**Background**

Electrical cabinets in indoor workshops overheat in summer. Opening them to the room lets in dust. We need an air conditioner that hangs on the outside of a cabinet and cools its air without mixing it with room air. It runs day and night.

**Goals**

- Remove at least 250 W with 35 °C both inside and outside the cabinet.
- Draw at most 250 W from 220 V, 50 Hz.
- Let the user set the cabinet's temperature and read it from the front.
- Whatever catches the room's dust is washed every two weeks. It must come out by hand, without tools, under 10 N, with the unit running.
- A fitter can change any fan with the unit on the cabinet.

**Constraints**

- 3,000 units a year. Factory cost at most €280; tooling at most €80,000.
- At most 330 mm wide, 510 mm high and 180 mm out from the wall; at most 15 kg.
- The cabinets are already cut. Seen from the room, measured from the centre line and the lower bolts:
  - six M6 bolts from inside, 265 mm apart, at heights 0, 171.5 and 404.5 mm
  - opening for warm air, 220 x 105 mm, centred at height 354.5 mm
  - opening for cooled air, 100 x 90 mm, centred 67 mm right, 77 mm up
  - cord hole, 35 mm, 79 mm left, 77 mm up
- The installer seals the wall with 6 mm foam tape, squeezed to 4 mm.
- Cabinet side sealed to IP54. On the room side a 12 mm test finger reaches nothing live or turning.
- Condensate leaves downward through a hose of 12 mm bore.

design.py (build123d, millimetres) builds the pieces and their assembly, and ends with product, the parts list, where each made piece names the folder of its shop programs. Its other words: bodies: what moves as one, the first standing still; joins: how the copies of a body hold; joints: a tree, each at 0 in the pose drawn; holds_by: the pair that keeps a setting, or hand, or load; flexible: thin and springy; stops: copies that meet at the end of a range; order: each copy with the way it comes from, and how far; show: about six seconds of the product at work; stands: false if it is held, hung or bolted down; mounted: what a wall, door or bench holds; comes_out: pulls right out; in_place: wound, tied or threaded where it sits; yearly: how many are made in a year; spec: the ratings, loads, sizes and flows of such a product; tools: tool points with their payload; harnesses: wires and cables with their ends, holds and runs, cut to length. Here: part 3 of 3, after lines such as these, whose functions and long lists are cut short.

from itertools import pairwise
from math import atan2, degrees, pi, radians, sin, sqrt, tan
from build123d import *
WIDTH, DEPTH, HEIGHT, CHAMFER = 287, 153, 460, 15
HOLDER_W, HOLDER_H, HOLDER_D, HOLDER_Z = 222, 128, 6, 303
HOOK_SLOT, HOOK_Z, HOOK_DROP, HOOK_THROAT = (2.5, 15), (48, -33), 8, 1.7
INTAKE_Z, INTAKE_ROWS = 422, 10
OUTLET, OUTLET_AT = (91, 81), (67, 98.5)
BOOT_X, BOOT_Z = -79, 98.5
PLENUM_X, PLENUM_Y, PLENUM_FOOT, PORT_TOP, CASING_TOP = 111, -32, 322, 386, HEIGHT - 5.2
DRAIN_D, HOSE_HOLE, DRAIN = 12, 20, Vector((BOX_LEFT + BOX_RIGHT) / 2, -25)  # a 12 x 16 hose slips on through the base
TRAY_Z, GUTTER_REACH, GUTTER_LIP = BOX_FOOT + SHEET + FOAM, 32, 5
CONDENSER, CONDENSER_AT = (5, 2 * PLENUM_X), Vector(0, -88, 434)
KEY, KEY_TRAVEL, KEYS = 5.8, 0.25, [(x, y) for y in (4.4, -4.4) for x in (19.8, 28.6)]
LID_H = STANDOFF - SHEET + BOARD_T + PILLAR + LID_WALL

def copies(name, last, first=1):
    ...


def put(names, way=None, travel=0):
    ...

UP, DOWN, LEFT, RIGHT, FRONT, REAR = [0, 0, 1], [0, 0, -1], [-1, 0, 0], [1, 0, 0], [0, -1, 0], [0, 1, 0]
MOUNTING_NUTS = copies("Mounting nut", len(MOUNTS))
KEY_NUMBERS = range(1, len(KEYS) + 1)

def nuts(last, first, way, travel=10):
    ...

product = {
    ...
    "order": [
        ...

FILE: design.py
        put("Power board-1", FRONT, 15), put(copies("Board screw", 2) + copies("Pillar", 2), FRONT, 12), put("Cord boot-1", REAR, 15),
        put("Cord clip-1", FRONT, 11), *nuts(17, 16, FRONT), *nuts(3, 1, FRONT),  # these and all earth nuts go on after cord and ring terminals
        *nuts(4, 4, LEFT), *nuts(5, 5, UP),
        put(copies("Lead grommet", 2), UP, 20), put("Terminal cover-1", UP, 24), *nuts(18, 18, UP),
        {"put": ["Board cover-1"], "path": [[0, -LID_H, 0], [0, 0, 20], [0, -100, 0]]}, put(copies("Board screw", 4, 3), FRONT, 12),
        {"group": "outer fan", "steps": [put("Fan plate-1"), put("Earth stud-6", FRONT, 20), put(["Outer fan-1", "Outer rotor-1"], REAR, 30), put("Finger guard-1", FRONT, 15),
                                         *nuts(6, 6, REAR, 40), *nuts(13, 12, LEFT, 12), *nuts(15, 14, RIGHT, 12),
                                         put(copies("Fan screw", 4), FRONT, 20), put("Capacitor-1", REAR, 50), put("Sheet screw-15", REAR, 60)]},
        put("@outer fan", FRONT, 60), put(copies("Sheet screw", 12, 9) + copies("Casing screw", 12, 11), FRONT, 25),
        {"group": "display", "steps": [put("Display board-1"), *[put([f"Switch-{i}", f"Plunger-{i}"], FRONT, 15) for i in KEY_NUMBERS], put(copies("Key", 4), FRONT, 10)]},
        {"group": "thermostat", "steps": [put("Thermostat case-1"), put("Window-1", FRONT, 10), put("@display", REAR, 25), put("Thermostat cap-1", REAR, 15)]},
        {"group": "cover", "steps": [put("Cover-1"), put("Cover earth stud-1", REAR, 130), put("Cover top-1", UP, 10), put(["Intake seal-1", "Exhaust seal-1"], REAR, 170),
                                     put("@thermostat", FRONT, 25), put(copies("Thermostat clamp", 2), REAR, 170), put(copies("Thermostat screw", 4), REAR, 170),
                                     *nuts(7, 7, LEFT)]},
        {"put": ["@cover"], "path": [[0, -4, 4], [0, -170, 0]]},  # it goes on high and settles onto its seals
        put(copies("Casing screw", 3), LEFT, 15), put(copies("Casing screw", 6, 4), RIGHT, 15),
        {"put": ["Filter holder-1"], "path": [[0, 0, HOOK_DROP + 0.7], [0, -20, 0]]},
        {"group": "filter", "steps": [put("Filter mesh-1"), put("Filter frame-1", FRONT, 10)]},
        put("@filter", UP, 230),
    ],
    "show": [{"light": True, "seconds": 0.6}, {"move": {"key 1": KEY_TRAVEL}, "seconds": 0.3}, {"move": {"key 1": 0}, "seconds": 0.3},
             {"move": {"filter": HOLDER_H}, "seconds": 1.2}, {"move": {"inner fan": 2160, "outer fan": 2160}, "seconds": 2.5, "steady": True},
             {"move": {"filter": 0}, "seconds": 1.2}],
    "stands": False,
    "mounted": MOUNTING_NUTS,  # bolted to the cabinet over the installer's foam tape
    "spec": {
        "size": [290, None, HEIGHT], "grams": 13000, "volts": 220, "amps": 1, "hz": 50, "watts": 210, "ka": 1.5, "cooling": "AF",
        "ip": "IP54",  # of the cabinet side, bolted over its foam tape; the room side is ventilated and finger-safe
        "mates": [["Back plate-1", "gland hole M20", [BOOT_X, 0, BOOT_Z], REAR], *[[nut, "M6"] for nut in MOUNTING_NUTS]],
        "swap": {"pull": UP, "grip": "Filter frame-1", "release": "none", "live": True, "tools": False},
        "flows": [{"of": "air", "in": [0, 1 - DEPTH, HOLDER_Z + 40], "out": [0, CONDENSER_AT.Y, HEIGHT - 3]},
                  {"of": "air", "in": [0, PLENUM_Y / 2, INTAKE_Z], "out": [OUTLET_AT[0], -5, OUTLET_AT[1]]},
                  {"of": "water", "in": [DRAIN.X, DRAIN.Y, TRAY_Z], "out": [DRAIN.X, DRAIN.Y, 2], "bore": 6}],
        "loads": [{"in": "Condenser hairpin-1", "bar": 24}, {"in": "Discharge tube-1", "bar": 24}, {"in": "Evaporator hairpin-1", "bar": 12}],
    },
}
